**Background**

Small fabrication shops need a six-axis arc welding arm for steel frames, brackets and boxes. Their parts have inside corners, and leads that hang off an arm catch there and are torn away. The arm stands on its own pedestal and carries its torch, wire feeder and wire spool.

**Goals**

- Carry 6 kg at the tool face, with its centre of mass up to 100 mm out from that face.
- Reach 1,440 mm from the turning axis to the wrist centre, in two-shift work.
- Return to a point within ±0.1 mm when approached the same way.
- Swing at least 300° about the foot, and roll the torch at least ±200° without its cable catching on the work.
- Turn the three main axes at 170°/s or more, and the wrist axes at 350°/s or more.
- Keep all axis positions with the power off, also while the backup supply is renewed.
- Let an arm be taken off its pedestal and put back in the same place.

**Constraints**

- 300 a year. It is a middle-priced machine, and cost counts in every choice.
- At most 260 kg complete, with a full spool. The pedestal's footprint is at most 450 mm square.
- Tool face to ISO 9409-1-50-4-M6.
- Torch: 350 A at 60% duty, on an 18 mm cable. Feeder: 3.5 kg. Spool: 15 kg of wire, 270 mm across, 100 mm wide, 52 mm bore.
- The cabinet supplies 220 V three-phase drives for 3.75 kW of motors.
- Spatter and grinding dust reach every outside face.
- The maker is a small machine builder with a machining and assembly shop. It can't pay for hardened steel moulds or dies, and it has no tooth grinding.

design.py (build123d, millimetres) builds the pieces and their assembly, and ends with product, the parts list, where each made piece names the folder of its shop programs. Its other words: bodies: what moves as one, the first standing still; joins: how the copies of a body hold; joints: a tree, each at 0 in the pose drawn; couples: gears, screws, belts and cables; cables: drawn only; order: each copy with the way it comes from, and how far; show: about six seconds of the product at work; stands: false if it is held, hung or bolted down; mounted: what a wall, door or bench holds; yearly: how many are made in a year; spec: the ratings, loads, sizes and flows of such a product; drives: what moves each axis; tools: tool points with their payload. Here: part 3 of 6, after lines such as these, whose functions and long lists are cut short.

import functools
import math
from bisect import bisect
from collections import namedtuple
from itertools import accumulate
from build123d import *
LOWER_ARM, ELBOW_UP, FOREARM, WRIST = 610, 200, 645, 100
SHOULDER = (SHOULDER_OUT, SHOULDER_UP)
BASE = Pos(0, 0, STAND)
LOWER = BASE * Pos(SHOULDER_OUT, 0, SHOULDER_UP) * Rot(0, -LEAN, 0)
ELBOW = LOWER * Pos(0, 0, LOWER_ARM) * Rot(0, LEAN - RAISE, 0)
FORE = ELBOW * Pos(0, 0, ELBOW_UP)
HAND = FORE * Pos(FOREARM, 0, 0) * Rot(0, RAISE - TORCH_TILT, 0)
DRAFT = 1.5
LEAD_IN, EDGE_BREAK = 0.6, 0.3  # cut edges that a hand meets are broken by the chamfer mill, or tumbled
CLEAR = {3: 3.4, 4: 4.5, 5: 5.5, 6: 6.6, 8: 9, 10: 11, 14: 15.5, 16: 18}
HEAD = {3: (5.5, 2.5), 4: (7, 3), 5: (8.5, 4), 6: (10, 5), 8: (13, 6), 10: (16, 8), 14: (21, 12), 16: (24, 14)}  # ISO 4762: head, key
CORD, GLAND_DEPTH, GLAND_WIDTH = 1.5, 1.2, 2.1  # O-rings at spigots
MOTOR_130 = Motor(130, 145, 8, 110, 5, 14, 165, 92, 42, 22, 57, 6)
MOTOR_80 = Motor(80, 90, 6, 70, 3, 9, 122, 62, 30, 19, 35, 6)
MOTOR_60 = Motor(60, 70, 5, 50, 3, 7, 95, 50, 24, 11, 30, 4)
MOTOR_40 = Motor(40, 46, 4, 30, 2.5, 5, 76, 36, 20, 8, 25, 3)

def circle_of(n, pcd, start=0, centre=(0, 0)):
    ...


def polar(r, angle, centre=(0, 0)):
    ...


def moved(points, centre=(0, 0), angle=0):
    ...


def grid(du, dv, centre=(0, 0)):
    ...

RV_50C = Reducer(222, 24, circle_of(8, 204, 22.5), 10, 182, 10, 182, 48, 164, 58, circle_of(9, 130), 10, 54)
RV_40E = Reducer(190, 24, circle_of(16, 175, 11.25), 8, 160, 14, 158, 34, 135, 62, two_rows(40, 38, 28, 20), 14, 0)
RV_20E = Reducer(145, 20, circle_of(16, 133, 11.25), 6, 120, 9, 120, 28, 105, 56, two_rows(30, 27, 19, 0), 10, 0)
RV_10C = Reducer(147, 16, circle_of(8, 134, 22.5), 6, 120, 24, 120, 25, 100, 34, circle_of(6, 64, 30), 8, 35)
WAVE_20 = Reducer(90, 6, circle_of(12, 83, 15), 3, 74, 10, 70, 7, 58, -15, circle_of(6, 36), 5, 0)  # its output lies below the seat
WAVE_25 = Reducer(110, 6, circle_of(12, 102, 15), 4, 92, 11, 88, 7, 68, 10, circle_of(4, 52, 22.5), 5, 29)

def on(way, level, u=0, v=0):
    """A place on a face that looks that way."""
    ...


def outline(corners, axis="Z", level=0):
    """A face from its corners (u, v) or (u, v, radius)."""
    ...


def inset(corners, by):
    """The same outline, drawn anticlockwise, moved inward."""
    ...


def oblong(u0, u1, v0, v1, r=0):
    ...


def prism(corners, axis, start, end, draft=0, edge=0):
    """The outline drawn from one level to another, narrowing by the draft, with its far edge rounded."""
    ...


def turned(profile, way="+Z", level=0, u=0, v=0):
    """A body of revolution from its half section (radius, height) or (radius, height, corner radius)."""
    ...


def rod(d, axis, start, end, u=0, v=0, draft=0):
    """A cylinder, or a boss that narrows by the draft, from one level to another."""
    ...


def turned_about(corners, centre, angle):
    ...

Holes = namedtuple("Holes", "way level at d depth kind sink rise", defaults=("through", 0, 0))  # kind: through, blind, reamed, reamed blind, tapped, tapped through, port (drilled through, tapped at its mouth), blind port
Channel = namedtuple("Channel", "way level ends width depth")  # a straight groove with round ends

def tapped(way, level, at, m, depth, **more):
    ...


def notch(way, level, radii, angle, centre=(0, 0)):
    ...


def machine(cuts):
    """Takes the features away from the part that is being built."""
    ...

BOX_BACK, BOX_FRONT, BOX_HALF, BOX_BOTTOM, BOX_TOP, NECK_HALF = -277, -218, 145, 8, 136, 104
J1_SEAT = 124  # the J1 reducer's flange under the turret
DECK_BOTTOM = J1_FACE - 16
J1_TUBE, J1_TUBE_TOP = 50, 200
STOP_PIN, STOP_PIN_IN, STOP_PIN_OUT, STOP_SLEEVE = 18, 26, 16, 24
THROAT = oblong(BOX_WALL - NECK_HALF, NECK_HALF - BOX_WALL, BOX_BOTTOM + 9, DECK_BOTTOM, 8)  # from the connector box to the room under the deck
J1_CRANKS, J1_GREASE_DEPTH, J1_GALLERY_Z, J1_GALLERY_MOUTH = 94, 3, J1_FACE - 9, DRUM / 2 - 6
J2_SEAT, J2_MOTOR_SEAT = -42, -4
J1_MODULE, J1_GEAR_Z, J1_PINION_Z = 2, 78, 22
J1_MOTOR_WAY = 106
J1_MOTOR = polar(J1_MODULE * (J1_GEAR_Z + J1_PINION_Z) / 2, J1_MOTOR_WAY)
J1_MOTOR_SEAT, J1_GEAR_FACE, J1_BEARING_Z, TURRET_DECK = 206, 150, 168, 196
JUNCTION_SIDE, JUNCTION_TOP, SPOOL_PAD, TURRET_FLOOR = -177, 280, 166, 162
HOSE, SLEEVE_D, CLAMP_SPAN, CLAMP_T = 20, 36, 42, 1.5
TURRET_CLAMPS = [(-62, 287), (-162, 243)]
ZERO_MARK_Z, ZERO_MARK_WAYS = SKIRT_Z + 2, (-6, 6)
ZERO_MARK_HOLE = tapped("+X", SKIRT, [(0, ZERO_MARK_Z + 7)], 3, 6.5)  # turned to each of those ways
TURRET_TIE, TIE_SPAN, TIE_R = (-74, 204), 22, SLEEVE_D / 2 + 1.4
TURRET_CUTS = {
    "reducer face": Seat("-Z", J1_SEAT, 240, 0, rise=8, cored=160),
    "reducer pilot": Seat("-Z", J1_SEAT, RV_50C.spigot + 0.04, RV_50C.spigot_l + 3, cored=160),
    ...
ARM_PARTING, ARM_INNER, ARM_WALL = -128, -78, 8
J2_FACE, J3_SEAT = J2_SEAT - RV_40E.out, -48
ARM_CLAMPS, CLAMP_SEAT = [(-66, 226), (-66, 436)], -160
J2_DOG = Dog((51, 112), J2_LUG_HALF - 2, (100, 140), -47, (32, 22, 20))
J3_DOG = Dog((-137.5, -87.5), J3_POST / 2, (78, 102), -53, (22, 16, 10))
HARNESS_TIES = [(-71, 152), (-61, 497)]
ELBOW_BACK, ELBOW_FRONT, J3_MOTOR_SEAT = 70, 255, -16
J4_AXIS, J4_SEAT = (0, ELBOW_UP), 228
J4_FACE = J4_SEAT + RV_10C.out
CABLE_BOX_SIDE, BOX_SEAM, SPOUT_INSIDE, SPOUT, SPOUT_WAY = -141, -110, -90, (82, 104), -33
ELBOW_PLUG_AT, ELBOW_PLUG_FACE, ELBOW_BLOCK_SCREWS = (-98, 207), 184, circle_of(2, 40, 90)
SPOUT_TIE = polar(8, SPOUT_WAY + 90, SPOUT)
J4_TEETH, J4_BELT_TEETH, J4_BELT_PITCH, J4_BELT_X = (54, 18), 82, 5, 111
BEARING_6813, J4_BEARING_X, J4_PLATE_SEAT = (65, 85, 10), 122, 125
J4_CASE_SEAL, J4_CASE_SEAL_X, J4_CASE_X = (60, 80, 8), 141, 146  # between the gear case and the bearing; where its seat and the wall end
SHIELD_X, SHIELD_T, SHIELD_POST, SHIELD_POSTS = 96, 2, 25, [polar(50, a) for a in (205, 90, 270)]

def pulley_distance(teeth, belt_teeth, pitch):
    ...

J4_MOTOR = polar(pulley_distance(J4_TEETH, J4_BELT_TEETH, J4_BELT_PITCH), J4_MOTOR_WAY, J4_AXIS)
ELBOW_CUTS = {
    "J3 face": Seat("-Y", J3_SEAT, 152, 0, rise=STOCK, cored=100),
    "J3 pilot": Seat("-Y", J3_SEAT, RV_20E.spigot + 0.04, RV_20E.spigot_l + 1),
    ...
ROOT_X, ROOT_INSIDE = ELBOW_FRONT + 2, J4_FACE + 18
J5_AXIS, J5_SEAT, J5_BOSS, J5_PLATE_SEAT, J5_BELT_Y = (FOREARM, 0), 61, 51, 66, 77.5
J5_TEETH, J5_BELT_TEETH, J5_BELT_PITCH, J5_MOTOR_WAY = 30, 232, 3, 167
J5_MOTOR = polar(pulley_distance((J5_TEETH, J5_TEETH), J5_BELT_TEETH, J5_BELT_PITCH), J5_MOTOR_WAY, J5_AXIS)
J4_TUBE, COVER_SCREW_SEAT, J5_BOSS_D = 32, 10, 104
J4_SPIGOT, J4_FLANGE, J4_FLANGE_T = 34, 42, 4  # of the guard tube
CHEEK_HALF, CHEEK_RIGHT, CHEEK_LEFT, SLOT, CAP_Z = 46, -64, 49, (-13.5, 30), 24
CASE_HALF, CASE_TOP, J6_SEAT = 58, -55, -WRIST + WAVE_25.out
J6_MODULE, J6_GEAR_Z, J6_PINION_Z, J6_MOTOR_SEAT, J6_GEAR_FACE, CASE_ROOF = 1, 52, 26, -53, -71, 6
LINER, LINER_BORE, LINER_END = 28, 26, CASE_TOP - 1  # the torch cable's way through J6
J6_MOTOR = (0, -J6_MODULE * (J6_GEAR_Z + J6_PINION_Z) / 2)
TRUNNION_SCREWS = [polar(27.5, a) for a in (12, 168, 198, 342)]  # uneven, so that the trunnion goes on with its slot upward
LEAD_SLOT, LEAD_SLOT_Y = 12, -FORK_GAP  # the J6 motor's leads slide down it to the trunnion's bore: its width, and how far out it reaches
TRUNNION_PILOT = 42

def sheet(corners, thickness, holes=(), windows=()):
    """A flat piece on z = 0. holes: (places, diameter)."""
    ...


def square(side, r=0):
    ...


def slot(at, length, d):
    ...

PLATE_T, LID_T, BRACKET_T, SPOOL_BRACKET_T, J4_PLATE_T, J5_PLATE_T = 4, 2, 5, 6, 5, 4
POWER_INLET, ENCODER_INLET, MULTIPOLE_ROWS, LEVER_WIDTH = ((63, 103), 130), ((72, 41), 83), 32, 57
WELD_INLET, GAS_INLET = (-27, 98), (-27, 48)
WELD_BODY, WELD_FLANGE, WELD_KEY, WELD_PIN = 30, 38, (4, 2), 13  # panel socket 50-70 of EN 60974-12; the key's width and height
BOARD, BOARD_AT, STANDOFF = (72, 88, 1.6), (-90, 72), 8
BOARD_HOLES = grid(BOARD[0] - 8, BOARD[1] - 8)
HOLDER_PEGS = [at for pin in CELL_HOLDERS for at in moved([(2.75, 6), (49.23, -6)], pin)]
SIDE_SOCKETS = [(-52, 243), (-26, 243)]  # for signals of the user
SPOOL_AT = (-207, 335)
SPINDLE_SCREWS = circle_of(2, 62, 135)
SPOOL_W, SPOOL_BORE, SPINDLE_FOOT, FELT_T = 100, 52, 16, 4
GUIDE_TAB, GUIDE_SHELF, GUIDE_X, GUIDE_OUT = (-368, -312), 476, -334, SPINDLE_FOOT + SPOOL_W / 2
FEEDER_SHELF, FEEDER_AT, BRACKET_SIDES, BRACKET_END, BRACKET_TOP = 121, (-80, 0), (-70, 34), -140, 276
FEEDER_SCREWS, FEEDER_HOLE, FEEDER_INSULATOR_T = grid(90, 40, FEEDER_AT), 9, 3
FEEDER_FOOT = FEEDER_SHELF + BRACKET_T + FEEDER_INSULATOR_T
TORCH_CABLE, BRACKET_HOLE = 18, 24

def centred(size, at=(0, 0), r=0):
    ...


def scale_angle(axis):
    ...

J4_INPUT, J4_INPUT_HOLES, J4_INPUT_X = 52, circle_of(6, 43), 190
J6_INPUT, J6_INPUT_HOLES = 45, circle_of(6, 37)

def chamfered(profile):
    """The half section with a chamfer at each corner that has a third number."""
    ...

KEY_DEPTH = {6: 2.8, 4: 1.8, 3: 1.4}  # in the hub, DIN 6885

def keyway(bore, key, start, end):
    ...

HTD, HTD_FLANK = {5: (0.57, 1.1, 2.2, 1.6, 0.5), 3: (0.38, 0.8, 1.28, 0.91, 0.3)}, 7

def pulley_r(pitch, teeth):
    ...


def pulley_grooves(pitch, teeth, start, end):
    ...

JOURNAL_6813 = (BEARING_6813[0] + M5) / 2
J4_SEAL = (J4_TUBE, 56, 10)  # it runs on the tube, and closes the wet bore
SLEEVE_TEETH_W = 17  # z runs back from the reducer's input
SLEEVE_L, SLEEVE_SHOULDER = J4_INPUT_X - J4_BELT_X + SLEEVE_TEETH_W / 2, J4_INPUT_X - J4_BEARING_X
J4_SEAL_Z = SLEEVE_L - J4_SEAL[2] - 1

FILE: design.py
WEAR_SLEEVE = (J4_CASE_SEAL[0], 60.56, 10)  # a hard stainless track for the case's seal
WEAR_SLEEVE_Z, TRACK_R = J4_INPUT_X - J4_CASE_SEAL_X - 3.5, J4_CASE_SEAL[0] / 2 + 0.02
SLEEVE = chamfered([(17.5, 0), (J4_INPUT / 2 + 0.01, 0), (J4_INPUT / 2 + 0.01, -3, 0.5), (TRACK_R - 0.5, -3, 0.5), (TRACK_R - 0.5, WEAR_SLEEVE_Z - 3), (TRACK_R, WEAR_SLEEVE_Z - 1),
                    (TRACK_R, SLEEVE_SHOULDER - 11), (JOURNAL_6813, SLEEVE_SHOULDER - 11, 0.6), (JOURNAL_6813, SLEEVE_SHOULDER), (35, SLEEVE_SHOULDER),
                    (35, SLEEVE_L - SLEEVE_TEETH_W), (pulley_r(J4_BELT_PITCH, J4_TEETH[0]), SLEEVE_L - SLEEVE_TEETH_W), (pulley_r(J4_BELT_PITCH, J4_TEETH[0]), SLEEVE_L),
                    (J4_SEAL[1] / 2, SLEEVE_L, 0.6), (J4_SEAL[1] / 2, J4_SEAL_Z), (26, J4_SEAL_Z), (26, 8), (17.5, 8)])
SLEEVE_HOLES = Holes("-Z", 0, J4_INPUT_HOLES, CLEAR[4], 8)


def make_j4_pulley_sleeve():
    with BuildPart() as sleeve:
        add(turned(SLEEVE))
        add(pulley_grooves(J4_BELT_PITCH, J4_TEETH[0], SLEEVE_L - SLEEVE_TEETH_W, SLEEVE_L), mode=Mode.SUBTRACT)
        machine({"screws": SLEEVE_HOLES})
    return sleeve.part


TRUNNION_L, TRUNNION_LIP = 15, 12.5  # z runs out from the wrist's right cheek
TRUNNION = chamfered([(15, -3, 0.5), (TRUNNION_PILOT / 2 - 0.01, -3, 0.4), (TRUNNION_PILOT / 2 - 0.01, 0), (JOURNAL_6813, 0, 0.6), (JOURNAL_6813, TRUNNION_LIP), (35, TRUNNION_LIP), (35, TRUNNION_L, 0.5), (15, TRUNNION_L, 2)])
TRUNNION_HOLES = Holes("+Z", TRUNNION_L, TRUNNION_SCREWS, CLEAR[4], TRUNNION_L)
TRUNNION_SLOT = Channel("-Z", -3, [(0, 6), (0, 41)], LEAD_SLOT, 3 + CHEEK_RIGHT - LEAD_SLOT_Y)


def make_trunnion():
    with BuildPart() as trunnion:
        add(turned(TRUNNION))
        machine({"screws": TRUNNION_HOLES, "lead slot": TRUNNION_SLOT})
    return trunnion.part


# The tool face is that of ISO 9409-1-50-4-M6; z runs out from the J6 reducer.
FLANGE_T, FLANGE_PILOT, TOOL_PILOT, TOOL_SCREWS, TOOL_DOWEL = 15, 38, 31.5, circle_of(4, 50, 45), (25, 0)
TOOL_RIM, FLANGE_SEAT = 63, 8  # the rim runs from the face back to the level where the reducer's screws seat
LINER_FOOT, LINER_FOOT_L, LINER_SEAT = 32, 9, 7  # the liner's foot, and the level of the shoulder that it stands on
FLANGE = chamfered([(LINER_BORE / 2, LINER_SEAT, EDGE_BREAK), (LINER_FOOT / 2, LINER_SEAT), (LINER_FOOT / 2, -2, 0.4), (FLANGE_PILOT / 2 - 0.01, -2, 0.4), (FLANGE_PILOT / 2 - 0.01, 0), (34, 0, 0.5), (34, FLANGE_SEAT, 0.5), (TOOL_RIM / 2, FLANGE_SEAT), (TOOL_RIM / 2, FLANGE_T, EDGE_BREAK), (TOOL_PILOT / 2, FLANGE_T, 0.5), (TOOL_PILOT / 2, FLANGE_T - 5), (LINER_BORE / 2, FLANGE_T - 5, 0.5)])

FLANGE_CUTS = {"reducer screws": Holes("+Z", FLANGE_SEAT, WAVE_25.out_holes, CLEAR[5], FLANGE_SEAT, sink=9.5, rise=FLANGE_T - FLANGE_SEAT), "tool screws": Holes("+Z", FLANGE_T, TOOL_SCREWS, 6, FLANGE_T, "tapped through"), "dowel hole": Holes("+Z", FLANGE_T, [TOOL_DOWEL], 6, FLANGE_T, "reamed")}
FLANGE_INDEX = notch("+Z", FLANGE_SEAT, (33, 35), 0)  # on the shoulder behind the rim


def make_tool_flange():
    with BuildPart() as flange:
        add(turned(FLANGE))
        machine({**FLANGE_CUTS, "index": FLANGE_INDEX})
    return flange.part


HOLDER_T, HOLDER_SCREWS = 14, [(-29.5, 7), (-29.5, -7)]
HOLDER_DOWEL, HOLDER_DOWELS, HOLDER_DOWEL_OUT = (4, 14), [(-28, 15), (-28, -15)], 6
HOLDER = chamfered([(LINER_BORE / 2, -4, 1), (TOOL_PILOT / 2 - 0.015, -4, 0.5), (TOOL_PILOT / 2 - 0.015, 0), (37, 0, 0.5), (37, HOLDER_T, 0.5), (LINER_BORE / 2, HOLDER_T, 1)])
HOLDER_CUTS = {"arm screws": Holes("-Z", 6, HOLDER_SCREWS, CLEAR[5], HOLDER_T - 6, sink=9.5, rise=6), "flange screws": Holes("-Z", 0, TOOL_SCREWS, CLEAR[6], HOLDER_T), "dowel hole": Holes("-Z", 0, [TOOL_DOWEL], 6.02, HOLDER_T, "reamed"),
               "arm dowels": Holes("-Z", 0, HOLDER_DOWELS, HOLDER_DOWEL[0], HOLDER_T, "reamed")}
HOLDER_ARM_L, HOLDER_ARM_W, HOLDER_FOOT, TORCH_SHANK, TORCH_HOLE, INSULATOR_T = 98, 38, 24, 22, 25, 2
TORCH_GRIP = HOLDER_FOOT + 2 * INSULATOR_T
INSULATOR_L, INSULATOR_PLAY = 6, 0.03
INSULATOR = chamfered([(TORCH_SHANK / 2 + INSULATOR_PLAY, -INSULATOR_T, 0.3), (16.5, -INSULATOR_T, 0.3), (16.5, 0), (TORCH_HOLE / 2 - INSULATOR_PLAY, 0), (TORCH_HOLE / 2 - INSULATOR_PLAY, INSULATOR_L, 0.4), (TORCH_SHANK / 2 + INSULATOR_PLAY, INSULATOR_L)])
TORCH_KEY, TORCH_KEY_L, TORCH_KEY_R = 6, 11, (8, 15)  # between the two bushes; from and to what radius it stands
TORCH_KEYWAY = TORCH_KEY_R[1] + 0.3
HOLDER_ARM = [(-37, 0), (-23.5, 0), (-23.5, HOLDER_ARM_L - HOLDER_FOOT, 6.5), (24, HOLDER_ARM_L - HOLDER_FOOT, 2), (24, HOLDER_ARM_L, 2), (-26, HOLDER_ARM_L, 2), (-37, HOLDER_ARM_L - 12, 2)]
HOLDER_ARM_CUTS = {"screws": tapped("-Z", 0, HOLDER_SCREWS, 5, 14), "dowels": Holes("-Z", 0, HOLDER_DOWELS, HOLDER_DOWEL[0] + 0.02, HOLDER_DOWEL_OUT + 1, "reamed blind"),
                   "torch": Holes("+Z", HOLDER_ARM_L, [(0, 0)], TORCH_HOLE, HOLDER_FOOT, "reamed")}


def make_holder_plate():
    with BuildPart() as plate:
        add(turned(HOLDER))
        machine(HOLDER_CUTS)
    return plate.part


def make_torch_insulator():
    """Two of these keep the welding current out of the wrist's bearings."""
    with BuildPart() as bush:
        add(turned(INSULATOR))
    return bush.part


def make_holder_arm():
    with BuildPart() as arm:
        extrude(outline(HOLDER_ARM, "Y"), amount=HOLDER_ARM_W / 2, both=True)
        machine(HOLDER_ARM_CUTS)
        add(prism(oblong(0, TORCH_KEYWAY, -TORCH_KEY / 2, TORCH_KEY / 2), "Z", HOLDER_ARM_L - HOLDER_FOOT, HOLDER_ARM_L), mode=Mode.SUBTRACT)
    return arm.part


def make_torch_key():
    """It clocks the neck to the holder, and insulates as the bushes do."""
    return sheet(slot((0, 0), TORCH_KEY_L, TORCH_KEY - 0.02), TORCH_KEY_R[1] - TORCH_KEY_R[0])


J1_TUBE_L = J1_TUBE_TOP - DECK_BOTTOM
# Power, encoders, welding current, gas: place in the J1 tube, diameter, place in the clamp
TRUNKS = [((-3, -11), 16, (-70, 32)), ((-15, 0), 10, (-46, 34)), ((4, 8), 16, (34, 34)), ((14, -4), 6, (66, 36))]
TRUNK_CLAMP_X, TRUNK_CLAMP_T = -146, 8
J1_TUBE_WALL = 2.5
J1_GUARD = chamfered([(22.5, -3, 1), (27, -3, 0.5), (27, 0), (J1_TUBE / 2 - 0.025, 0), (J1_TUBE / 2 - 0.025, J1_TUBE_L, 1), (22.5, J1_TUBE_L, 1)])
J4_TUBE_L, J4_TUBE_WALL, J4_TRACK, J4_SPIGOT_L, J4_SPIGOT_FIT = 186, 1.5, 26, ROOT_INSIDE - J4_FACE - J4_FLANGE_T, 0.05
LINER_L = LINER_SEAT + WRIST + LINER_END  # z runs in from the tool flange
LINER_SECTION = chamfered([(LINER_BORE / 2, 0, EDGE_BREAK), (LINER_FOOT / 2 - 0.02, 0, LEAD_IN), (LINER_FOOT / 2 - 0.02, LINER_FOOT_L), (LINER / 2 - 0.02, LINER_FOOT_L),
                           (LINER / 2 - 0.02, LINER_L - 1.5), (LINER / 2 - 0.5, LINER_L), (LINER_BORE / 2, LINER_L, EDGE_BREAK)])
SPINDLE_L = SPINDLE_FOOT + SPOOL_W + FELT_T - 1
SPINDLE = chamfered([(0, 0), (39, 0, 0.5), (39, SPINDLE_FOOT, 0.5), (SPOOL_BORE / 2 - 0.4, SPINDLE_FOOT), (SPOOL_BORE / 2 - 0.4, SPINDLE_L, 2), (0, SPINDLE_L)])
SPINDLE_CUTS = {"bracket screws": Holes("-Z", 0, SPINDLE_SCREWS, 8, SPINDLE_FOOT, "tapped through"), "drag screw": tapped("+Z", SPINDLE_L, [(0, 0)], 8, 19)}


def make_j1_guard_tube():
    with BuildPart() as tube:
        add(turned(J1_GUARD))
    return tube.part


def make_cable_clamp():
    """Squeezed into the throat of the base, it grips the trunks where they leave the connector box. It is slit to each hole with a knife"""
    return sheet(inset(THROAT, -0.8), TRUNK_CLAMP_T, [([at], d) for _, d, at in TRUNKS])


def j4_guard_section(stock=0):
    """z runs back from the forearm's side."""
    bore, spigot, track, flange = J4_TUBE / 2 - J4_TUBE_WALL, (J4_SPIGOT + J4_SPIGOT_FIT) / 2 + stock, J4_TUBE / 2 + stock, J4_SPIGOT_L + J4_FLANGE_T - 0.1
    return chamfered([(bore, 0, 0.3), (spigot, 0, 0.8), (spigot, J4_SPIGOT_L), (J4_FLANGE / 2, J4_SPIGOT_L), (J4_FLANGE / 2, flange), (J4_TUBE / 2 + 0.5, flange), (J4_TUBE / 2 + 0.5, J4_TUBE_L - J4_TRACK - 1),
                      (track, J4_TUBE_L - J4_TRACK), (track, J4_TUBE_L, 0.4), (bore, J4_TUBE_L, 0.3)])


def make_j4_guard_tube():
    """Its spigot is pressed into the forearm, and the carrier traps its flange. The seal's track is hardened, and ground in one set-up with the spigot; it runs true within 0.1."""
    with BuildPart() as tube:
        add(turned(j4_guard_section()))
    return tube.part


def make_j6_liner():
    """It turns with the tool flange, and so with the torch cable. Retaining compound bonds and seals its foot, which the reducer's output traps; its tapered end leads it into the lip seal."""
    with BuildPart() as liner:
        add(turned(LINER_SECTION))
    return liner.part


def make_spool_spindle():
    with BuildPart() as spindle:
        add(turned(SPINDLE))
        machine(SPINDLE_CUTS)
    return spindle.part


def make_battery_board():
    return sheet(oblong(-BOARD[0] / 2, BOARD[0] / 2, -BOARD[1] / 2, BOARD[1] / 2), BOARD[2], [(BOARD_HOLES, 3.2), (HOLDER_PEGS, 2.64)])


# ---------------------------------------------------------------- standard parts
def hexagon(across, start, end):
    return prism(circle_of(6, across / math.cos(math.pi / 6)), "Z", start, end)


def ring(bore, outside, start, end):
    return turned(oblong(bore / 2, outside / 2, start, end))


def solid_of(adds, cuts=()):
    with BuildPart() as part:
        add(adds)
        if cuts:
            add(cuts, mode=Mode.SUBTRACT)
    return part.part


def pins(places, d, start, end):
    return [rod(d, "Z", start, end, *at) for at in places]


@functools.cache
def make_cap_screw(m, length):
    (head, key), c = HEAD[m], min(0.12 * m, 0.6)
    return solid_of(turned([(0, -length), (m / 2 - c, -length), (m / 2, c - length), (m / 2, 0), (head / 2, 0), (head / 2, 0.9 * m), (head / 2 - 0.09 * m, m), (0, m)]), [hexagon(key, 0.45 * m, m)])


@functools.cache
def make_set_screw(m, length):
    return solid_of(turned(chamfered([(0, -length), (m / 2, -length, m / 6), (m / 2, 0), (0, 0)])), [hexagon(m / 2, -0.4 * length, 0)])


def make_o_ring(bore):
    """At its free size, amid a gland that squeezes it by a fifth."""
    return solid_of(Solid.make_torus((bore + CORD) / 2, CORD / 2, Plane.XY.offset(GLAND_DEPTH / 2)))


def make_bearing_ring(sizes, outer):
    bore, outside, width = sizes
    split = bore + 0.32 * (outside - bore)
    return solid_of(ring(split + 0.1, outside, 0, width) if outer else ring(bore, split, 0, width))


def make_lip_seal(sizes):
    """Its open side, at z = 0, faces the grease."""
    r, outside, width = sizes[0] / 2, sizes[1] / 2, sizes[2]
    t = min(outside - r, width) / 4
    return solid_of(turned([(r, 0.75 * t), (r + t, 0.25 * t), (r + 1.5 * t, t), (r + 1.5 * t, width - t), (outside - t, width - t), (outside - t, 0), (outside, 0), (outside, width), (r + 0.25 * t, width)]))


def make_washer(bore, outside, thickness):
    return solid_of(ring(bore, outside, 0, thickness))


def make_lock_nut():
    return solid_of([hexagon(8, 0, 4.7), rod(7.5, "Z", 4.7, 6.2)], [rod(5, "Z", 0, 6.2)])


def make_feeder_insulator():
    """A shoulder bush; one goes into each hole of the bracket from either side."""
    return solid_of([ring(6.4, 16, 0, FEEDER_INSULATOR_T), ring(6.4, FEEDER_HOLE - 0.2, 0.2 - BRACKET_T / 2, 0)])


def make_tube_bush(tube, wall):
    """Its rounded lip keeps the leads off the tube's edge, and leads a seal on."""
    r = tube / 2 - wall
    return solid_of(turned([(r - 1, -2, 1), (tube / 2, -2, 1.2), (tube / 2, 0), (r + 0.05, 0), (r + 0.05, 8), (r - 1, 8)]))


def make_dowel(d, length):
    return solid_of(rod(d, "Z", 0, length))


def make_grease_plug():
    return solid_of([rod(8, "Z", -8, 0), rod(12, "Z", 0, 3)], [hexagon(4, -1, 3)])


def make_stop_sleeve():
    """At its free bore; it is stretched over the pin."""
    return solid_of(ring(STOP_PIN - 0.5, STOP_SLEEVE, 0, STOP_PIN_OUT - 1))


def make_eye_bolt():
    return solid_of([turned([(0, -20.5), (6, -20.5), (6, 0), (15, 0), (15, 4), (10, 10), (0, 10)]), Solid.make_torus(21, 6, Plane.XZ).moved(Pos(0, 0, 26.5))])


def make_saddle_clamp():
    r, t = HOSE / 2 + 0.3, CLAMP_T
    band = [(-28, 0), (-r, 0, 3), (-r, HOSE + 0.6, r), (r, HOSE + 0.6, r), (r, 0, 3), (28, 0), (28, t), (r + t, t, 1.5), (r + t, HOSE + 0.6 + t, r + t), (-r - t, HOSE + 0.6 + t, r + t), (-r - t, t, 1.5), (-28, t)]
    return solid_of(prism(band, "Y", -6, 6), pins(circle_of(2, CLAMP_SPAN), CLEAR[5], -1, 3))


def make_cable_tie(wall, x, y):
    """Through two holes in a wall whose far face is y = 0, and round the harness at x, y; its head lies on the far face, where cutters reach it."""
    far, near = TIE_SPAN / 2 - 0.6, TIE_SPAN / 2 + 2  # pulled tight, it lies aslant in each hole
    loop = [(-far, 1.3, 1.5), (-near, -wall - 0.3, 3), (x - TIE_R, y + 8, 8), (x - TIE_R, y - TIE_R, TIE_R), (x + TIE_R, y - TIE_R, TIE_R), (x + TIE_R, y + 8, 8), (near, -wall - 0.3, 3), (far, 1.3, 1.5)]
    return solid_of([prism(loop, "Z", -2.4, 2.4), prism(oblong(-4, 4, 0.1, 5.5, 1), "Z", -4, 4)], [prism(inset(loop, 1.2), "Z", -5, 5)])


def make_multipole(pitch):
    """Its two locking levers stand shut."""
    half, wide = pitch / 2, LEVER_WIDTH / 2
    body = [prism(oblong(-half - 5, half + 5, -21.5, 21.5, 3), "Z", 0, 4), prism(oblong(5.5 - half, half - 5.5, -20.5, 20.5, 4), "Z", 4, 28), prism(oblong(11.5 - half, half - 11.5, -16.5, 16.5, 3), "Z", -14, 0)]
    for s in (1, -1):
        lever = prism([(s * (half - 30), 9, 4), (s * (half - 16), 9, 4), (s * (half - 5), 46, 3), (s * (half - 14), 46, 3)], "Y", -wide, wide)
        body += [lever.cut(prism(oblong(-half, half, 4 - wide, wide - 4), "Z", 0, 40)), rod(8, "Y", 2 - wide, wide - 2, s * (half - 21), 16)]
    return solid_of(body, [*pins(grid(pitch, MULTIPOLE_ROWS), CLEAR[4], -1, 5), prism(oblong(9.5 - half, half - 9.5, -17, 17, 2), "Z", 16, 29)])


WELD_LUG, WELD_LUG_WAY = (11, -PLATE_T - 25), 30  # where the cable leaves the lug: from the axis, and height; its way from +y, upward


def make_welding_socket():
    key = prism(oblong(-WELD_KEY[0] / 2, WELD_KEY[0] / 2, 0, WELD_BODY / 2 + WELD_KEY[1]), "Z", 0.5 - PLATE_T, 0)
    lug = [rod(16, "Z", -PLATE_T, WELD_LUG[1] - 10), rod(18, "X", 0, WELD_LUG[0], 0, WELD_LUG[1]).rotate(Axis.Z, -WELD_LUG_WAY)]
    return solid_of([turned([(0, -PLATE_T - 14), (WELD_BODY / 2, -PLATE_T - 14), (WELD_BODY / 2, 0), (WELD_FLANGE / 2, 0), (WELD_FLANGE / 2, 14, 2), (0, 14)]), key, *lug], [rod(WELD_PIN, "Z", -16, 14)])


def make_panel_socket(thread, head, proud, plate=PLATE_T):
    return solid_of([rod(thread, "Z", -plate - 14, 0), hexagon(head, 0, 4), rod(0.8 * head, "Z", 4, proud)], [rod(0.5 * thread, "Z", -30, proud)])


def make_wire_guide():
    """The conduit is pushed into its head; the wire comes in by a bell mouth."""
    mouth = -SPOOL_BRACKET_T - 14
    return solid_of(make_panel_socket(*GAS_SOCKET, SPOOL_BRACKET_T), [turned([(0, mouth), (5, mouth), (3.6, mouth + 2.5), (3, mouth + 8), (0, mouth + 8)])])


def make_panel_nut(thread, across, height=5):
    return solid_of(hexagon(across, 0, height), [rod(thread, "Z", 0, height)])


BOARD_POST, LEAD_POST = (3, 5.5, STANDOFF, PLATE_T, 6), (4, 7, SHIELD_POST, 8, 10)  # thread, hexagon, length, stud, depth of the thread
CLIP_D, CLIP_SPAN, CLIP_FOOT = 10, 12, 2
CLIP_LOOP = (-CLIP_SPAN, CLIP_D / 2 + 1.2)


def make_standoff(m, across, length, stud, depth):
    return solid_of([hexagon(across, 0, length), rod(m, "Z", -stud, 0)], [rod(m, "Z", length - depth, length)])


def make_lead_clip():
    """Its screw draws it shut on the four leads."""
    return solid_of([prism([(-4.5, -CLIP_SPAN), (4.5, -CLIP_SPAN), (4.5, 4.5, 4.5), (-4.5, 4.5, 4.5)], "Z", 0, CLIP_FOOT), rod(CLIP_D + 2, "X", -4.5, 4.5, *CLIP_LOOP)], [rod(CLIP_D, "X", -5, 5, *CLIP_LOOP), rod(CLEAR[4], "Z", 0, CLIP_FOOT)])


# The trunks end in the plug blocks, and each lead that goes on has a keyed plug of its own
TURRET_BLOCK, TURRET_PLUG_AT, TURRET_BLOCK_SCREWS, HOOD_H = (48, 130, 18), (-123, -79), circle_of(2, 90, 90), 22
TURRET_PLUG_SCREWS = moved(TURRET_BLOCK_SCREWS, TURRET_PLUG_AT)
TURRET_HOODS = {"J1 encoder": (-60, 9), "J1 power": (-48, 13), "J2 encoder": (-36, 9), "J2 power": (-24, 13), "encoder trunk": (-9, 15), "power trunk": (10, 21), "arm harness": (43, 43)}  # place along the block, width
ELBOW_BLOCK, PLUG, PLUG_ROWS, PLUG_COLUMN, HARNESS_GLAND = (34, 84, 22), (14, 10, 12), [13 - 12 * k for k in range(5)], 8.5, (0, 31)
ELBOW_PLUGS = {**{name: (PLUG_COLUMN, v) for name, v in zip(("J5 power", "J5 encoder", "J6 power", "J6 encoder", "shock sensor"), PLUG_ROWS)},
               **{name: (-PLUG_COLUMN, v) for name, v in zip(("J3 power", "J3 encoder", "J4 power", "J4 encoder", "feeder"), PLUG_ROWS)}}


def plug_block(size, screws, plugs):
    w, length, h = size
    return solid_of([prism(oblong(-w / 2, w / 2, -length / 2, length / 2, 3), "Z", 0, h), *plugs], pins(screws, 5, 0, 11))


def make_turret_plug_block():
    w, _, h = TURRET_BLOCK
    return plug_block(TURRET_BLOCK, TURRET_BLOCK_SCREWS, [prism(oblong(-w / 2, w / 2, v - width / 2, v + width / 2, 3), "Z", h, h + HOOD_H) for v, width in TURRET_HOODS.values()])


def make_elbow_plug_block():
    h = ELBOW_BLOCK[2]
    plugs = [prism(oblong(u - PLUG[0] / 2, u + PLUG[0] / 2, v - PLUG[1] / 2, v + PLUG[1] / 2, 1), "Z", h, h + PLUG[2]) for u, v in ELBOW_PLUGS.values()]
    return plug_block(ELBOW_BLOCK, ELBOW_BLOCK_SCREWS, [*plugs, rod(20, "Z", h, h + PLUG[2], *HARNESS_GLAND)])


def pulley_screw(face):
    return face / 2 + 4.75


def make_pulley(pitch, teeth, bore, key, face, hub):
    """z = 0 is the middle of the belt; the hub with its set screw lies above."""
    r, top = pulley_r(pitch, teeth), face / 2 + 1
    section = [(bore / 2, -top), (r + 2, -top), (r + 2, -face / 2), (r, -face / 2), (r, face / 2), (r + 2, face / 2), (r + 2, top), (hub / 2, top), (hub / 2, top + 7.5), (bore / 2, top + 7.5)]
    return solid_of(turned(section), [*pulley_grooves(pitch, teeth, -face / 2, face / 2), keyway(bore, key, -top, top + 7.5), rod(4, "X", 0, -hub, 0, pulley_screw(face))])


def make_belt(pitch, teeth, belt_teeth, width):
    """Round the first pulley at the origin and the second on x."""
    distance, (line, back, depth, root, _) = pulley_distance(teeth, belt_teeth, pitch), HTD[pitch]
    groove = 2 * root - 0.2
    r1, r2 = (pulley_r(pitch, z) for z in teeth)
    a = math.degrees(math.acos((r1 - r2) / distance))

    def band(more):
        p, q = (lambda angle: polar(r1 + more, angle)), (lambda angle: polar(r2 + more, angle, (distance, 0)))
        return Solid.extrude(Face(Wire([Edge.make_three_point_arc(p(a), p(180), p(-a)), Edge.make_line(p(-a), q(-a)), Edge.make_three_point_arc(q(-a), q(0), q(a)), Edge.make_line(q(a), p(a))])), (0, 0, width))

    run = math.sqrt(distance ** 2 - (r1 - r2) ** 2)
    places = [k * pitch for k in range(4, int(run / pitch) - 2)]
    tooth = lambda v, s: [(r1 + 0.2, s * v - groove / 2), (r1 + 0.2, s * v + groove / 2), (r1 - depth + 0.1, s * v + groove / 4), (r1 - depth + 0.1, s * v - groove / 4)]
    teeth = [prism(turned_about(tooth(v, -s), (0, 0), s * a), "Z", 0, width) for s in (1, -1) for v in places]
    return solid_of([band(line + back).cut(band(0)), *teeth])


# ---------------------------------------------------------------- servo motors: the face lies on z = 0, the shaft points up, the sockets lie toward +x
def motor_rooms(m):
    """Bore, and the heights of the front bearing, the winding, the rear bearing and the brake."""
    b = round(0.1 * m.frame)
    return round(0.78 * m.frame), (-1 - b, -1), (-0.62 * m.length, -b - 5), (-0.66 * m.length - b, -0.66 * m.length), (3 - m.length, -0.66 * m.length - b - 2)


def motor_sockets(m):
    """Where the power lead and the encoder lead plug in."""
    if m.frame < 60:  # flying leads
        return (m.frame / 2 + 1, 0, -0.68 * m.length), (m.frame / 2 + 1, 0, -0.82 * m.length)
    return ((m.frame / 2 + 0.14 * m.frame, 0, -0.82 * m.length), (m.cap / 2 + 0.18 * m.frame, 0, -m.length - m.cap_l / 2))


@functools.cache
def make_motor_housing(m, seal=None):
    half, (bore, front, winding, rear, brake), screws = m.frame / 2, motor_rooms(m), circle_of(4, m.pcd, 45)
    relief = m.pcd / 2 / math.sqrt(2) - HEAD[m.screw][0] / 2 - 0.7
    corner = [(half, relief - 0.04 * m.frame, 1), (half - 0.03 * m.frame, relief), (relief, relief, HEAD[m.screw][0] / 2), (relief, half - 0.03 * m.frame), (relief - 0.04 * m.frame, half, 1)]
    with BuildPart() as housing:
        add([prism(square(m.frame, 0.1 * m.frame), "Z", -m.flange, 0), rod(m.spigot, "Z", 0, m.spigot_l)])
        add(prism([c for k in range(4) for c in turned_about(corner, (0, 0), 90 * k)], "Z", -m.length, -m.flange))
        if m.frame >= 80:  # cooling ribs
            add([prism(turned_about(oblong(half - 0.035 * m.frame, half + 1, v - 0.02 * m.frame, v + 0.02 * m.frame), (0, 0), 90 * k), "Z", -m.length, -m.flange - 2) for k in range(4) for v in (-0.26 * m.frame, -0.17 * m.frame, 0.17 * m.frame, 0.26 * m.frame)], mode=Mode.SUBTRACT)
        add([rod(0.22 * m.frame, "X", half - 1, x, 0, z) for x, _, z in motor_sockets(m) if z > -m.length])
        if m.frame == 130:  # the boss for a lifting eye
            add(rod(16, "X", 1 - half, -half - 12, 0, -0.66 * m.length))
        add([rod(bore, "Z", *winding), rod(bore, "Z", *brake), rod(2 * m.shaft, "Z", front[0], front[1]), rod(2 * m.shaft, "Z", *rear), rod(m.shaft + 2, "Z", -m.length, m.spigot_l), *pins(screws, CLEAR[m.screw], -m.flange, 0)], mode=Mode.SUBTRACT)
        if seal:
            add(rod(seal[1], "Z", m.spigot_l - seal[2], m.spigot_l), mode=Mode.SUBTRACT)
    return housing.part


@functools.cache
def make_motor_stator(m):
    bore, _, winding, _, _ = motor_rooms(m)
    return solid_of(ring(0.6 * bore + 1, bore, winding[0] + 1, winding[1] - 1))


@functools.cache
def make_motor_rotor(m):
    bore, _, winding, _, _ = motor_rooms(m)
    key = prism(slot((0, 0), 0.6 * m.shaft_l, m.key - 0.02), "X", 0, m.shaft / 2 + KEY_DEPTH[m.key] - 0.3).moved(Pos(0, 0, 0.62 * m.shaft_l) * Rot(90, 0, 0))
    shaft = turned(chamfered([(0, -m.length - 4), (m.shaft / 2, -m.length - 4), (m.shaft / 2, m.shaft_l, 0.5), (0, m.shaft_l)]))
    return solid_of([shaft, rod(0.6 * bore, "Z", winding[0] + 4, winding[1] - 4), key], [rod(6, "Z", m.shaft_l - 15, m.shaft_l)] if m.frame >= 80 else [])


@functools.cache
def make_motor_bearing(m):
    front = motor_rooms(m)[1]
    return solid_of(ring(m.shaft + 0.06, 2 * m.shaft, 0, front[1] - front[0]))


@functools.cache
def make_motor_brake(m):
    bore, _, _, _, brake = motor_rooms(m)
    return solid_of(ring(m.shaft + 1, bore - 4, brake[0], brake[1] - 1))


@functools.cache
def make_motor_encoder(m):
    x, _, z = motor_sockets(m)[1]
    cap = turned([(0, -m.length - m.cap_l), (m.cap / 2 - 1, -m.length - m.cap_l, 0.06 * m.cap), (m.cap / 2, -m.length), (0, -m.length)])
    return solid_of([cap, rod(0.18 * m.frame, "X", 0, x, 0, z)] if z < -m.length else cap, [rod(m.shaft + 1, "Z", -m.length - 5, -m.length)])


# ---------------------------------------------------------------- reducers; their teeth are not drawn
RACE = 10
OUT_THREAD = {5: 10, 8: 15, 10: 22, 14: 25}
J2_INPUT, J3_INPUT = (36, 52), (32, 46)  # sleeve diameter, height of the end
# The grease passes a carrier along its crankshafts: their places, and the width of each way
CRANK_WINDOWS = {RV_50C.od: (circle_of(3, J1_CRANKS, 20), 10), RV_40E.od: (circle_of(2, 72, 110), 14), RV_20E.od: (circle_of(2, 55, 90), 14), RV_10C.od: (circle_of(2, 68), 10)}
# Each strain wave unit carries its input in two ball bearings, one in its cover and one in its output: sizes, height
J5_INPUT_BEARING, J5_PILOT_BEARING = ((8, 19, 6), 4), ((8, 19, 6), -14)
J6_INPUT_BEARING, J6_PILOT_BEARING = ((J6_INPUT, 55, 6), -15.3), ((35, 44, 5), -2.5)


def face_ring_bore(unit):
    """The J1 carrier is sealed between its crankshafts and its screws; the others at their rims, with sealing washers on their screws."""
    return J1_CRANKS + 14 if unit is RV_50C else unit.carrier - 9


def races(unit):
    return (3 - unit.spigot_l, unit.nose_z - RACE - 4)


def make_reducer_case(unit):
    r = (unit.carrier + 1) / 2
    return solid_of(turned(chamfered([(r, -unit.spigot_l), (unit.spigot / 2, -unit.spigot_l, 0.6), (unit.spigot / 2, 0), (unit.od / 2, 0), (unit.od / 2, unit.flange, 0.5), (unit.nose / 2, unit.flange), (unit.nose / 2, unit.nose_z), (r, unit.nose_z)])), pins(unit.holes, CLEAR[unit.screw], 0, unit.flange))


def make_reducer_carrier(unit, bore, floor):
    r = unit.carrier / 2
    blank = turned(chamfered([(0, 1 - unit.spigot_l), (r, 1 - unit.spigot_l), (r, unit.out, 0.6), (0, unit.out)]))
    grooves = [ring(unit.carrier - 2 * RACE, unit.carrier + 2, z - 0.05, z + RACE + 0.05) for z in races(unit)]
    return solid_of(blank, [*grooves, rod(bore + 0.1, "Z", -unit.spigot_l, floor + 0.2), rod(unit.bore or 24, "Z", 0, unit.out), ring(face_ring_bore(unit), face_ring_bore(unit) + 2 * GLAND_WIDTH, unit.out - GLAND_DEPTH, unit.out),
                            *pins(unit.out_holes, unit.out_screw, unit.out - OUT_THREAD[unit.out_screw], unit.out), *pins(*CRANK_WINDOWS[unit.od], -unit.spigot_l, unit.out)])


def make_main_bearing(unit):
    return solid_of(ring(unit.carrier - 2 * RACE + 0.1, unit.carrier + 1, 0, RACE))


def make_input_gear(sizes, motor, face):
    """Sits on the motor's keyed shaft; face: the height of the motor's face."""
    (d, end), floor = sizes, face + motor.shaft_l
    return solid_of([rod(d, "Z", face + 10, floor + 3), rod(d - 14, "Z", floor, end)], [rod(motor.shaft, "Z", face, floor), keyway(motor.shaft, motor.key, face, floor), rod(CLEAR[6], "Z", floor, end)])


def make_input_sleeve(unit, d, start, end, holes, m):
    return solid_of(ring(unit.bore, d, start, end), pins(holes, m, start, start + 2.5 * m))


def make_input_bearing(bearing):
    (bore, outside, width), z = bearing
    return solid_of(ring(bore + 0.06, outside, z, z + width))


def make_wave_housing(unit, bearing):
    (_, outside, width), z = bearing
    room = rod(unit.carrier + 0.2, "Z", z + width + 0.1, unit.nose_z) if unit.out > 0 else rod(unit.carrier + 0.2, "Z", -unit.spigot_l, z)
    return solid_of([rod(unit.spigot, "Z", -unit.spigot_l, 0), rod(unit.od, "Z", 0, unit.flange), rod(unit.nose, "Z", 0, unit.nose_z), rod(outside + 6, "Z", z, z + width)],
                    [room, rod(outside, "Z", z - 1, z + width + 1), *pins(unit.holes, CLEAR[unit.screw], 0, unit.flange)])


def make_j5_output():
    (_, outside, _), z = J5_PILOT_BEARING
    return solid_of(rod(WAVE_20.carrier, "Z", WAVE_20.out, -2.4), [rod(outside, "Z", z, 0), *pins(WAVE_20.out_holes, 5, WAVE_20.out, WAVE_20.out + OUT_THREAD[5])])


def make_j5_input():
    key = prism(oblong(0, MOTOR_40.shaft / 2 + KEY_DEPTH[3] - 0.3, -1.49, 1.49), "Z", 12, 27)
    return solid_of([rod(50, "Z", -2.2, 3.8), rod(MOTOR_40.shaft, "Z", J5_PILOT_BEARING[1] + 0.3, 30), key])


def make_j6_output():
    (_, outside, width), z = J6_PILOT_BEARING
    return solid_of(ring(WAVE_25.bore, WAVE_25.carrier, -2.8, WAVE_25.out), [rod(outside, "Z", -3, z + width), rod(FLANGE_PILOT, "Z", WAVE_25.out - 2.5, WAVE_25.out), *pins(WAVE_25.out_holes, 5, WAVE_25.out - OUT_THREAD[5], WAVE_25.out)])


def make_j6_input():
    start, ((journal, _, width), z) = J6_SEAT - J6_GEAR_FACE, J6_PILOT_BEARING
    return solid_of([ring(WAVE_25.bore, J6_INPUT, start, -3), ring(WAVE_25.bore, 62, -9, -3), ring(WAVE_25.bore, journal, -3, z + width - 0.3)], pins(J6_INPUT_HOLES, 3, start, start + 7.5))


# ---------------------------------------------------------------- torch: z runs from the foot of its holder toward the wire's tip
TORCH_NUT_H, TORCH_UNION = 7, -TORCH_GRIP - 9  # a nut of its own clamps the torch, and the cable's union sits above it
TORCH_TOP, NECK, NECK_START, NECK_BEND, NECK_R, NECK_ANGLE, NECK_END = TORCH_UNION - 14, 18, 128, 158, 60, 35, 58
NOZZLE_L = 74
NECK_TIP = Pos(-NECK_R, 0, NECK_BEND) * Rot(0, -NECK_ANGLE, 0) * Pos(NECK_R, 0, NECK_END)
TORCH_BOOT_TOP = -84
SENSOR_THREAD, SENSOR_PLUG = (8, 6), (10, 16)  # M8 connector of IEC 61076-2-104: the thread and its length, the plug's diameter and length
BOOT_SOCKET = Pos(0, 0, -76) * Rot(0, 0, 60) * Rot(0, 42, 0) * Pos(0, 0, 40)


def make_torch_body():
    return solid_of([turned([(4, TORCH_TOP), (TORCH_SHANK / 2, TORCH_TOP), (TORCH_SHANK / 2, 0), (16, 0), (16, 6, 1), (14, 7), (14, 23), (4, 23)]), prism(oblong(8, 27, 4, 18, 2), "Z", 2, 20)],
                    [prism(oblong(-TORCH_KEY / 2, TORCH_KEY / 2, -(TORCH_GRIP + TORCH_KEY_L) / 2 - 0.1, -(TORCH_GRIP - TORCH_KEY_L) / 2 + 0.1, TORCH_KEY / 2), "X", *TORCH_KEY_R)])


def make_cable_boot():
    """The rubber sleeve of the torch cable's plug, behind its union nut; the cable's two control cores end in the socket on its arm."""
    ribs = [c for z in range(-60, TORCH_BOOT_TOP + 6, -8) for c in ((14, z), (14, z - 4), (12, z - 5), (12, z - 7))]
    boot = turned([(TORCH_SHANK / 2 + 0.5, TORCH_UNION - 10), (14, TORCH_UNION - 10), *ribs, (11, TORCH_BOOT_TOP), (4, TORCH_BOOT_TOP), (4, TORCH_TOP - 1), (TORCH_SHANK / 2 + 0.5, TORCH_TOP - 1)])
    return solid_of([boot, *[part.moved(BOOT_SOCKET) for part in (rod(9, "Z", -27, 0), rod(SENSOR_THREAD[0], "Z", 0, SENSOR_THREAD[1]))]], [rod(TORCH_SHANK + 1, "Z", TORCH_TOP - 1, 0)])


def make_sensor_plug():
    d, length = SENSOR_PLUG
    return solid_of(turned([(SENSOR_THREAD[0] / 2, 0), (d / 2, 0), (d / 2, length - 6), (3, length), (0, length), (0, SENSOR_THREAD[1] + 1), (SENSOR_THREAD[0] / 2, SENSOR_THREAD[1] + 1)]))


def make_shock_sensor():
    return solid_of([prism(circle_of(8, 49, 22.5), "Z", 23, 58), *pins(circle_of(4, 39, 45), 6, 58, 62), rod(22, "Z", 58, 99)], [rod(8, "Z", 23, 99)])


def make_torch_boot():
    return solid_of(turned([(11, 58), (16, 58), (16, 63), (20, 66, 2), (15, 72, 2), (19, 78, 2), (14, 84, 2), (17, 88), (17, 94), (13, 99), (11, 99)]))


def make_neck_clamp():
    return solid_of([prism(square(36, 9), "Z", 99, NECK_START), prism(oblong(8, 23, 3, 17, 2), "Z", 104, 120)], [rod(8, "Z", 99, NECK_START), prism(oblong(-20, -6, -20, 20), "Z", 112, 114)])


def make_gooseneck():
    with BuildPart() as neck:
        with BuildLine(Plane.XZ):
            Line((0, NECK_START), (0, NECK_BEND))
            bend = JernArc((0, NECK_BEND), (0, 1), NECK_R, NECK_ANGLE)
            PolarLine(polar(NECK_R, NECK_ANGLE, (-NECK_R, NECK_BEND)), NECK_END, 90 + NECK_ANGLE)
        with BuildSketch(Plane.XY.offset(NECK_START)):
            Circle(NECK / 2)
            Circle(4, mode=Mode.SUBTRACT)
        sweep()
    return neck.part


def make_diffuser():
    return solid_of(turned([(4, 0), (10, 0), (10, 15), (8, 15), (8, 40), (2.5, 40), (2.5, 30), (4, 30)]), [rod(2, "X", -9, 9, 0, 26)])


def make_nozzle():
    return solid_of(turned([(8, 15), (10.5, 15), (10.5, NOZZLE_L - 4), (9.5, NOZZLE_L + 6), (8, NOZZLE_L + 6), (9, NOZZLE_L - 4), (9, 22), (8, 22)]))


def make_contact_tip():
    return solid_of(turned([(0.6, 32), (2.5, 32), (2.5, 40), (4, 40), (4, 70), (2, 78), (0.6, 78)]))


# ---------------------------------------------------------------- wire feeder and spool
FEEDER_WIRE = ELBOW_UP - FEEDER_FOOT  # height of the wire above the feeder's foot

FEEDER_SOCKETS = {"wire in": (-72, 0, FEEDER_WIRE), "torch": (84, 0, FEEDER_WIRE), "hose": (56, -52, FEEDER_WIRE - 16), "gas": (44, -40, 24), "control": (-22, -18, 92), "sensor in": (64, 2, 26), "sensor out": (60, -5, 26)}
POWER_PIN, POWER_PIN_IN, FERRULE_L, PIN_SCREW_X, PIN_BOSS, PIGTAIL_R = 16, 24, 18, 73, 32, 7


def make_feeder_body():
    """Its origin lies amid its screws."""
    mouth, hose, gas = FEEDER_SOCKETS["torch"][0], FEEDER_SOCKETS["hose"], FEEDER_SOCKETS["gas"]
    parts = [prism(oblong(-58, 58, -30, 32, 5), "Z", 0, 8), prism([(-60, 8, 4), (56, 8, 4), (56, 86, 12), (-60, 86, 8)], "Y", -8, 32), prism(oblong(-58, 56, -30, -8, 3), "Z", 8, 46), prism(oblong(-58, 44, -30, -8, 4), "Z", 76, 86),
             rod(12, "X", -72, -58, 0, FEEDER_WIRE), rod(PIN_BOSS, "X", 54, mouth, 0, FEEDER_WIRE), rod(10, "Z", 84, 92, -22, -18),
             prism(oblong(hose[1] - 13, -10, hose[2] - 13, FEEDER_WIRE + 4, 5), "X", 66, mouth - 2), rod(HOSE + 2, "X", hose[0], 68, *hose[1:]), rod(10, "Y", -28, gas[1], gas[0], gas[2])]
    x, y, z = FEEDER_SOCKETS["sensor in"]  # an insulated socket for the torch cable's pigtail
    parts += [prism(centred((14, 14), (y, z), 2), "X", 54, x), rod(SENSOR_THREAD[0], "X", x, x + SENSOR_THREAD[1], y, z)]
    socket = [rod(POWER_PIN + 0.05, "X", mouth - POWER_PIN_IN - 1, mouth, 0, FEEDER_WIRE), rod(6, "Z", FEEDER_WIRE, FEEDER_WIRE + PIN_BOSS, PIN_SCREW_X)]
    return solid_of(parts, [*pins(moved(FEEDER_SCREWS, (-FEEDER_AT[0], 0)), 6, 0, 14), *socket])


def make_power_pin():
    """The torch cable's rear end. It is no thicker than the cable, which is threaded in and drawn out by it, from the torch's side, with both ends on.
    The pigtail of the control cores leaves by a groove in the ferrule, and its slim plug goes ahead of the pin."""
    return solid_of(turned(chamfered([(2, -POWER_PIN_IN), (POWER_PIN / 2, -POWER_PIN_IN, 1), (POWER_PIN / 2, 0), (TORCH_CABLE / 2, 0), (TORCH_CABLE / 2, FERRULE_L), (2, FERRULE_L)])),
                    [prism(oblong(-2, 2, -TORCH_CABLE, 2 - PIGTAIL_R), "Z", 0, FERRULE_L)])


def make_feeder_motor():
    return solid_of(turned([(0, 0), (38, 0), (38, 22, 2), (30, 22), (30, 92, 4), (0, 92)]))


def make_feeder_roll():
    return solid_of([rod(26, "Z", 0, 14), rod(12, "Z", 14, 19)])


def make_feeder_knob():
    return solid_of(turned([(0, 0), (4, 0), (4, 22), (8, 30, 2), (10, 54, 5), (0, 54)]))


def make_spool():
    return solid_of(turned([(SPOOL_BORE / 2, 0), (135, 0), (135, 4), (85, 4), (85, SPOOL_W - 4), (135, SPOOL_W - 4), (135, SPOOL_W), (SPOOL_BORE / 2, SPOOL_W)]), [ring(60, 162, 3, SPOOL_W)])


def make_drag_felt():
    """Squeezed against the spool by the washer, so that the spool does not run on."""
    return solid_of(ring(SPOOL_BORE, 70, 0, FELT_T))


def make_grommet(cable_d, hole, wall):
    return solid_of([ring(cable_d + 1, hole, 0, wall), *[ring(cable_d + 1, hole + 4, z, z + 2) for z in (-2, wall)]])


def make_wire_coil():
    return solid_of(ring(170, 200, 4, SPOOL_W - 4))


# ---------------------------------------------------------------- places
def turn(angle):
    return Rot(0, 0, angle)


def up(z):
    return Pos(0, 0, z)


def places(frame, way, level, points):
    return [frame * on(way, level, *at) for at in points]


def heads(frame, holes, proud=0):
    """Where the screws of these holes bear; proud: what lies between head and face."""
    return [place * up(proud) for place in places(frame, holes.way, holes.level, holes.at)]


def round_about(frame, points, z, flipped=False):
    return [frame * Pos(*at, z) * Rot(180 * flipped, 0, 0) for at in points]


def in_gland(frame, seat):
    return frame * on(seat.way, seat.level, *seat.at) * up(-GLAND_DEPTH)


AT_J3 = LOWER * up(LOWER_ARM)
MOTORS = {"J1": MOTOR_130, "J2": MOTOR_130, "J3": MOTOR_80, "J4": MOTOR_60, "J5": MOTOR_40, "J6": MOTOR_40}
MOTOR_AT = {"J1": BASE * on("-Z", J1_MOTOR_SEAT, *J1_MOTOR) * turn(90), "J2": BASE * on("-Y", J2_MOTOR_SEAT, *SHOULDER) * turn(-90), "J3": ELBOW * on("-Y", J3_MOTOR_SEAT) * turn(-90),
            "J4": ELBOW * on("-X", J4_PLATE_SEAT, *J4_MOTOR) * turn(-90), "J5": FORE * on("+Y", J5_PLATE_SEAT, *J5_MOTOR) * turn(180), "J6": HAND * on("-Z", J6_MOTOR_SEAT, *J6_MOTOR) * turn(90)}
REDUCERS = {"J1": RV_50C, "J2": RV_40E, "J3": RV_20E, "J4": RV_10C, "J5": WAVE_20, "J6": WAVE_25}
CASE_AT = {"J1": BASE * turn(J1_MOTOR_WAY) * on("-Z", J1_SEAT), "J2": BASE * on("-Y", J2_SEAT, *SHOULDER), "J3": ELBOW * on("-Y", J3_SEAT), "J4": FORE * on("+X", J4_SEAT), "J5": FORE * on("+Y", J5_SEAT, *J5_AXIS), "J6": HAND * on("-Z", J6_SEAT)}
CARRIER_AT = {"J1": BASE * on("-Z", J1_SEAT), "J2": LOWER * on("-Y", J2_SEAT), "J3": AT_J3 * on("-Y", J3_SEAT), "J4": CASE_AT["J4"], "J5": HAND * on("+Y", J5_SEAT), "J6": CASE_AT["J6"]}
J1_GEAR_AT = BASE * turn(J1_MOTOR_WAY) * up(J1_GEAR_FACE)
J1_PINION_AT = BASE * Pos(*J1_MOTOR, J1_GEAR_FACE - 4) * turn(J1_MOTOR_WAY + 180 / J1_PINION_Z)
J6_GEAR_AT = HAND * up(J6_GEAR_FACE)
J6_PINION_AT = HAND * Pos(*J6_MOTOR, J6_GEAR_FACE - 2) * turn(90 + 180 / J6_PINION_Z)
J4_PULLEY, J5_PULLEY = (J4_BELT_PITCH, J4_TEETH[1], MOTOR_60.shaft, MOTOR_60.key, 17, 22), (J5_BELT_PITCH, J5_TEETH, MOTOR_40.shaft, MOTOR_40.key, 10, 18)
J4_BELT_W, J5_BELT_W = 15, 9
J4_PULLEY_AT, SLEEVE_AT = ELBOW * on("-X", J4_BELT_X, *J4_MOTOR), FORE * on("-X", J4_INPUT_X)
J5_PULLEYS_AT = places(FORE, "+Y", J5_BELT_Y, [J5_MOTOR, J5_AXIS])
ROTOR_AT = {**MOTOR_AT, "J1": J1_PINION_AT * up(J1_MOTOR_SEAT - J1_GEAR_FACE + 4) * Rot(180, 0, 0), "J4": J4_PULLEY_AT * up(J4_BELT_X - J4_PLATE_SEAT), "J5": J5_PULLEYS_AT[0] * up(J5_PLATE_SEAT - J5_BELT_Y),
            "J6": J6_PINION_AT * up(J6_MOTOR_SEAT - J6_GEAR_FACE + 2) * Rot(180, 0, 0)}
J1_INPUT_SPAN, J4_INPUT_SPAN = (J1_SEAT - J1_GEAR_FACE, 20), (J4_INPUT_X - J4_SEAT, 10)
J2_MOTOR_FACE, J3_MOTOR_FACE = J2_SEAT - J2_MOTOR_SEAT, J3_SEAT - J3_MOTOR_SEAT
CONNECTORS_AT, PLATE_FACE = BASE * on("+X", BOX_BACK - PLATE_T), BOX_BACK - PLATE_T
HATCH_AT = BASE * on("+X", PLATE_FACE - PLATE_T, *BOARD_AT)
BOARD_PLACE = HATCH_AT * up(PLATE_T + STANDOFF)
SIDE_FACE, SPOOL_FACE = JUNCTION_SIDE - PLATE_T, SPOOL_PAD + SPOOL_BRACKET_T
SPINDLE_AT = BASE * on("+Y", SPOOL_FACE, *SPOOL_AT) * turn(90)
PADS_AT, J3_PADS_AT = ([frame * Rot(0, -angle, 0) * Pos(sum(dog.radii) / 2, ARM_INNER, s * (dog.half + dog.pad[2])) * Rot(s * DRAFT, 0, 0) * on("-+"[s < 0] + "Z", 0, 0, dog.top - ARM_INNER - dog.pad[1] / 2 - 2)
                        for angle, s in zip(dog.flanks, (1, -1))] for frame, dog in ((LOWER, J2_DOG), (AT_J3, J3_DOG)))
J1_BUFFER_AT, J3_POSTS_AT = heads(BASE, TURRET_CUTS["stop pin"])[0], heads(ELBOW, ELBOW_CUTS["stop posts"])
ZERO_MARK_SCREWS_AT = [heads(BASE * turn(angle), ZERO_MARK_HOLE, 1)[0] for angle in ZERO_MARK_WAYS]
CLIP_AT, *SHIELD_SCREWS_AT = places(FORE, "-X", SHIELD_X, SHIELD_POSTS)
TURRET_CLAMPS_AT, ARM_CLAMPS_AT = [place * turn(90) for place in places(BASE, "-Y", SIDE_FACE, TURRET_CLAMPS)], places(LOWER, "-Y", CLAMP_SEAT, ARM_CLAMPS)
TURRET_PLUGS_AT, ELBOW_PLUGS_AT = BASE * on("-Z", JUNCTION_TOP, *TURRET_PLUG_AT), ELBOW * on("-X", ELBOW_PLUG_FACE, *ELBOW_PLUG_AT)
ARM_TIES_AT = [LOWER * Pos(x, ARM_INNER - 2, z) for x, z in HARNESS_TIES]
TRUNNION_AT = HAND * on("-Y", CHEEK_RIGHT)
J1_BEARING_AT, J4_BEARING_AT, J5_BEARING_AT = BASE * up(J1_BEARING_Z), FORE * on("+X", J4_BEARING_X), TRUNNION_AT * up(TRUNNION_LIP - BEARING_6813[2])
FLANGE_AT = HAND * on("-Z", -WRIST)
HOLDER_AT = FLANGE_AT * up(FLANGE_T)
TORCH_AT = HOLDER_AT * up(HOLDER_T + HOLDER_ARM_L + INSULATOR_T)
FEEDER = ELBOW * Pos(*FEEDER_AT, FEEDER_FOOT)
SPOUT_AT = ELBOW * Pos(SPOUT_TIE[0], SPOUT_INSIDE, SPOUT_TIE[1]) * Rot(0, -SPOUT_WAY, 0)  # z runs up the spout
GAS_SOCKET = (12, 17, 16)  # thread, hexagon, height
SMALL_SOCKETS_AT = [BASE * on("-X", PLATE_FACE, *GAS_INLET), *places(BASE, "-Y", SIDE_FACE, SIDE_SOCKETS)]
GUIDE_AT, WELD_SOCKET_AT = BASE * Pos(GUIDE_X, SPOOL_FACE + GUIDE_OUT, GUIDE_SHELF + SPOOL_BRACKET_T), BASE * on("-X", PLATE_FACE, *WELD_INLET)
BEHIND = Rot(180, 0, 0)
POWER_PIN_AT = FEEDER * on("+X", *FEEDER_SOCKETS["torch"])
SENSOR_PLUGS_AT = TORCH_AT * BOOT_SOCKET, FEEDER * on("+X", *FEEDER_SOCKETS["sensor in"])


def scale_at(axis, frame, angle):
    """The scale's ticks stand on the frame's z = 0, and its middle lies at that angle."""
    return frame * turn(angle - scale_angle(axis) / 2)


def case_screws(axis):
    return round_about(CASE_AT[axis], REDUCERS[axis].holes, REDUCERS[axis].flange)


def motor_screws(axis, count=4, start=45):
    return round_about(MOTOR_AT[axis], circle_of(count, MOTORS[axis].pcd, start), -MOTORS[axis].flange, True)


def motor_bearings(axis):
    rooms = motor_rooms(MOTORS[axis])
    return [MOTOR_AT[axis] * up(rooms[k][0]) for k in (1, 3)]


def in_spigot(axis):
    return MOTOR_AT[axis] * up(MOTORS[axis].spigot_l) * BEHIND


def main_bearings(axis):
    return [CASE_AT[axis] * up(z) for z in races(REDUCERS[axis])]


def face_ring(axis):
    return CARRIER_AT[axis] * up(REDUCERS[axis].out - GLAND_DEPTH)


def set_screw_at(frame, bore, height, length):
    return frame * on("-X", -bore / 2 - length, 0, height)
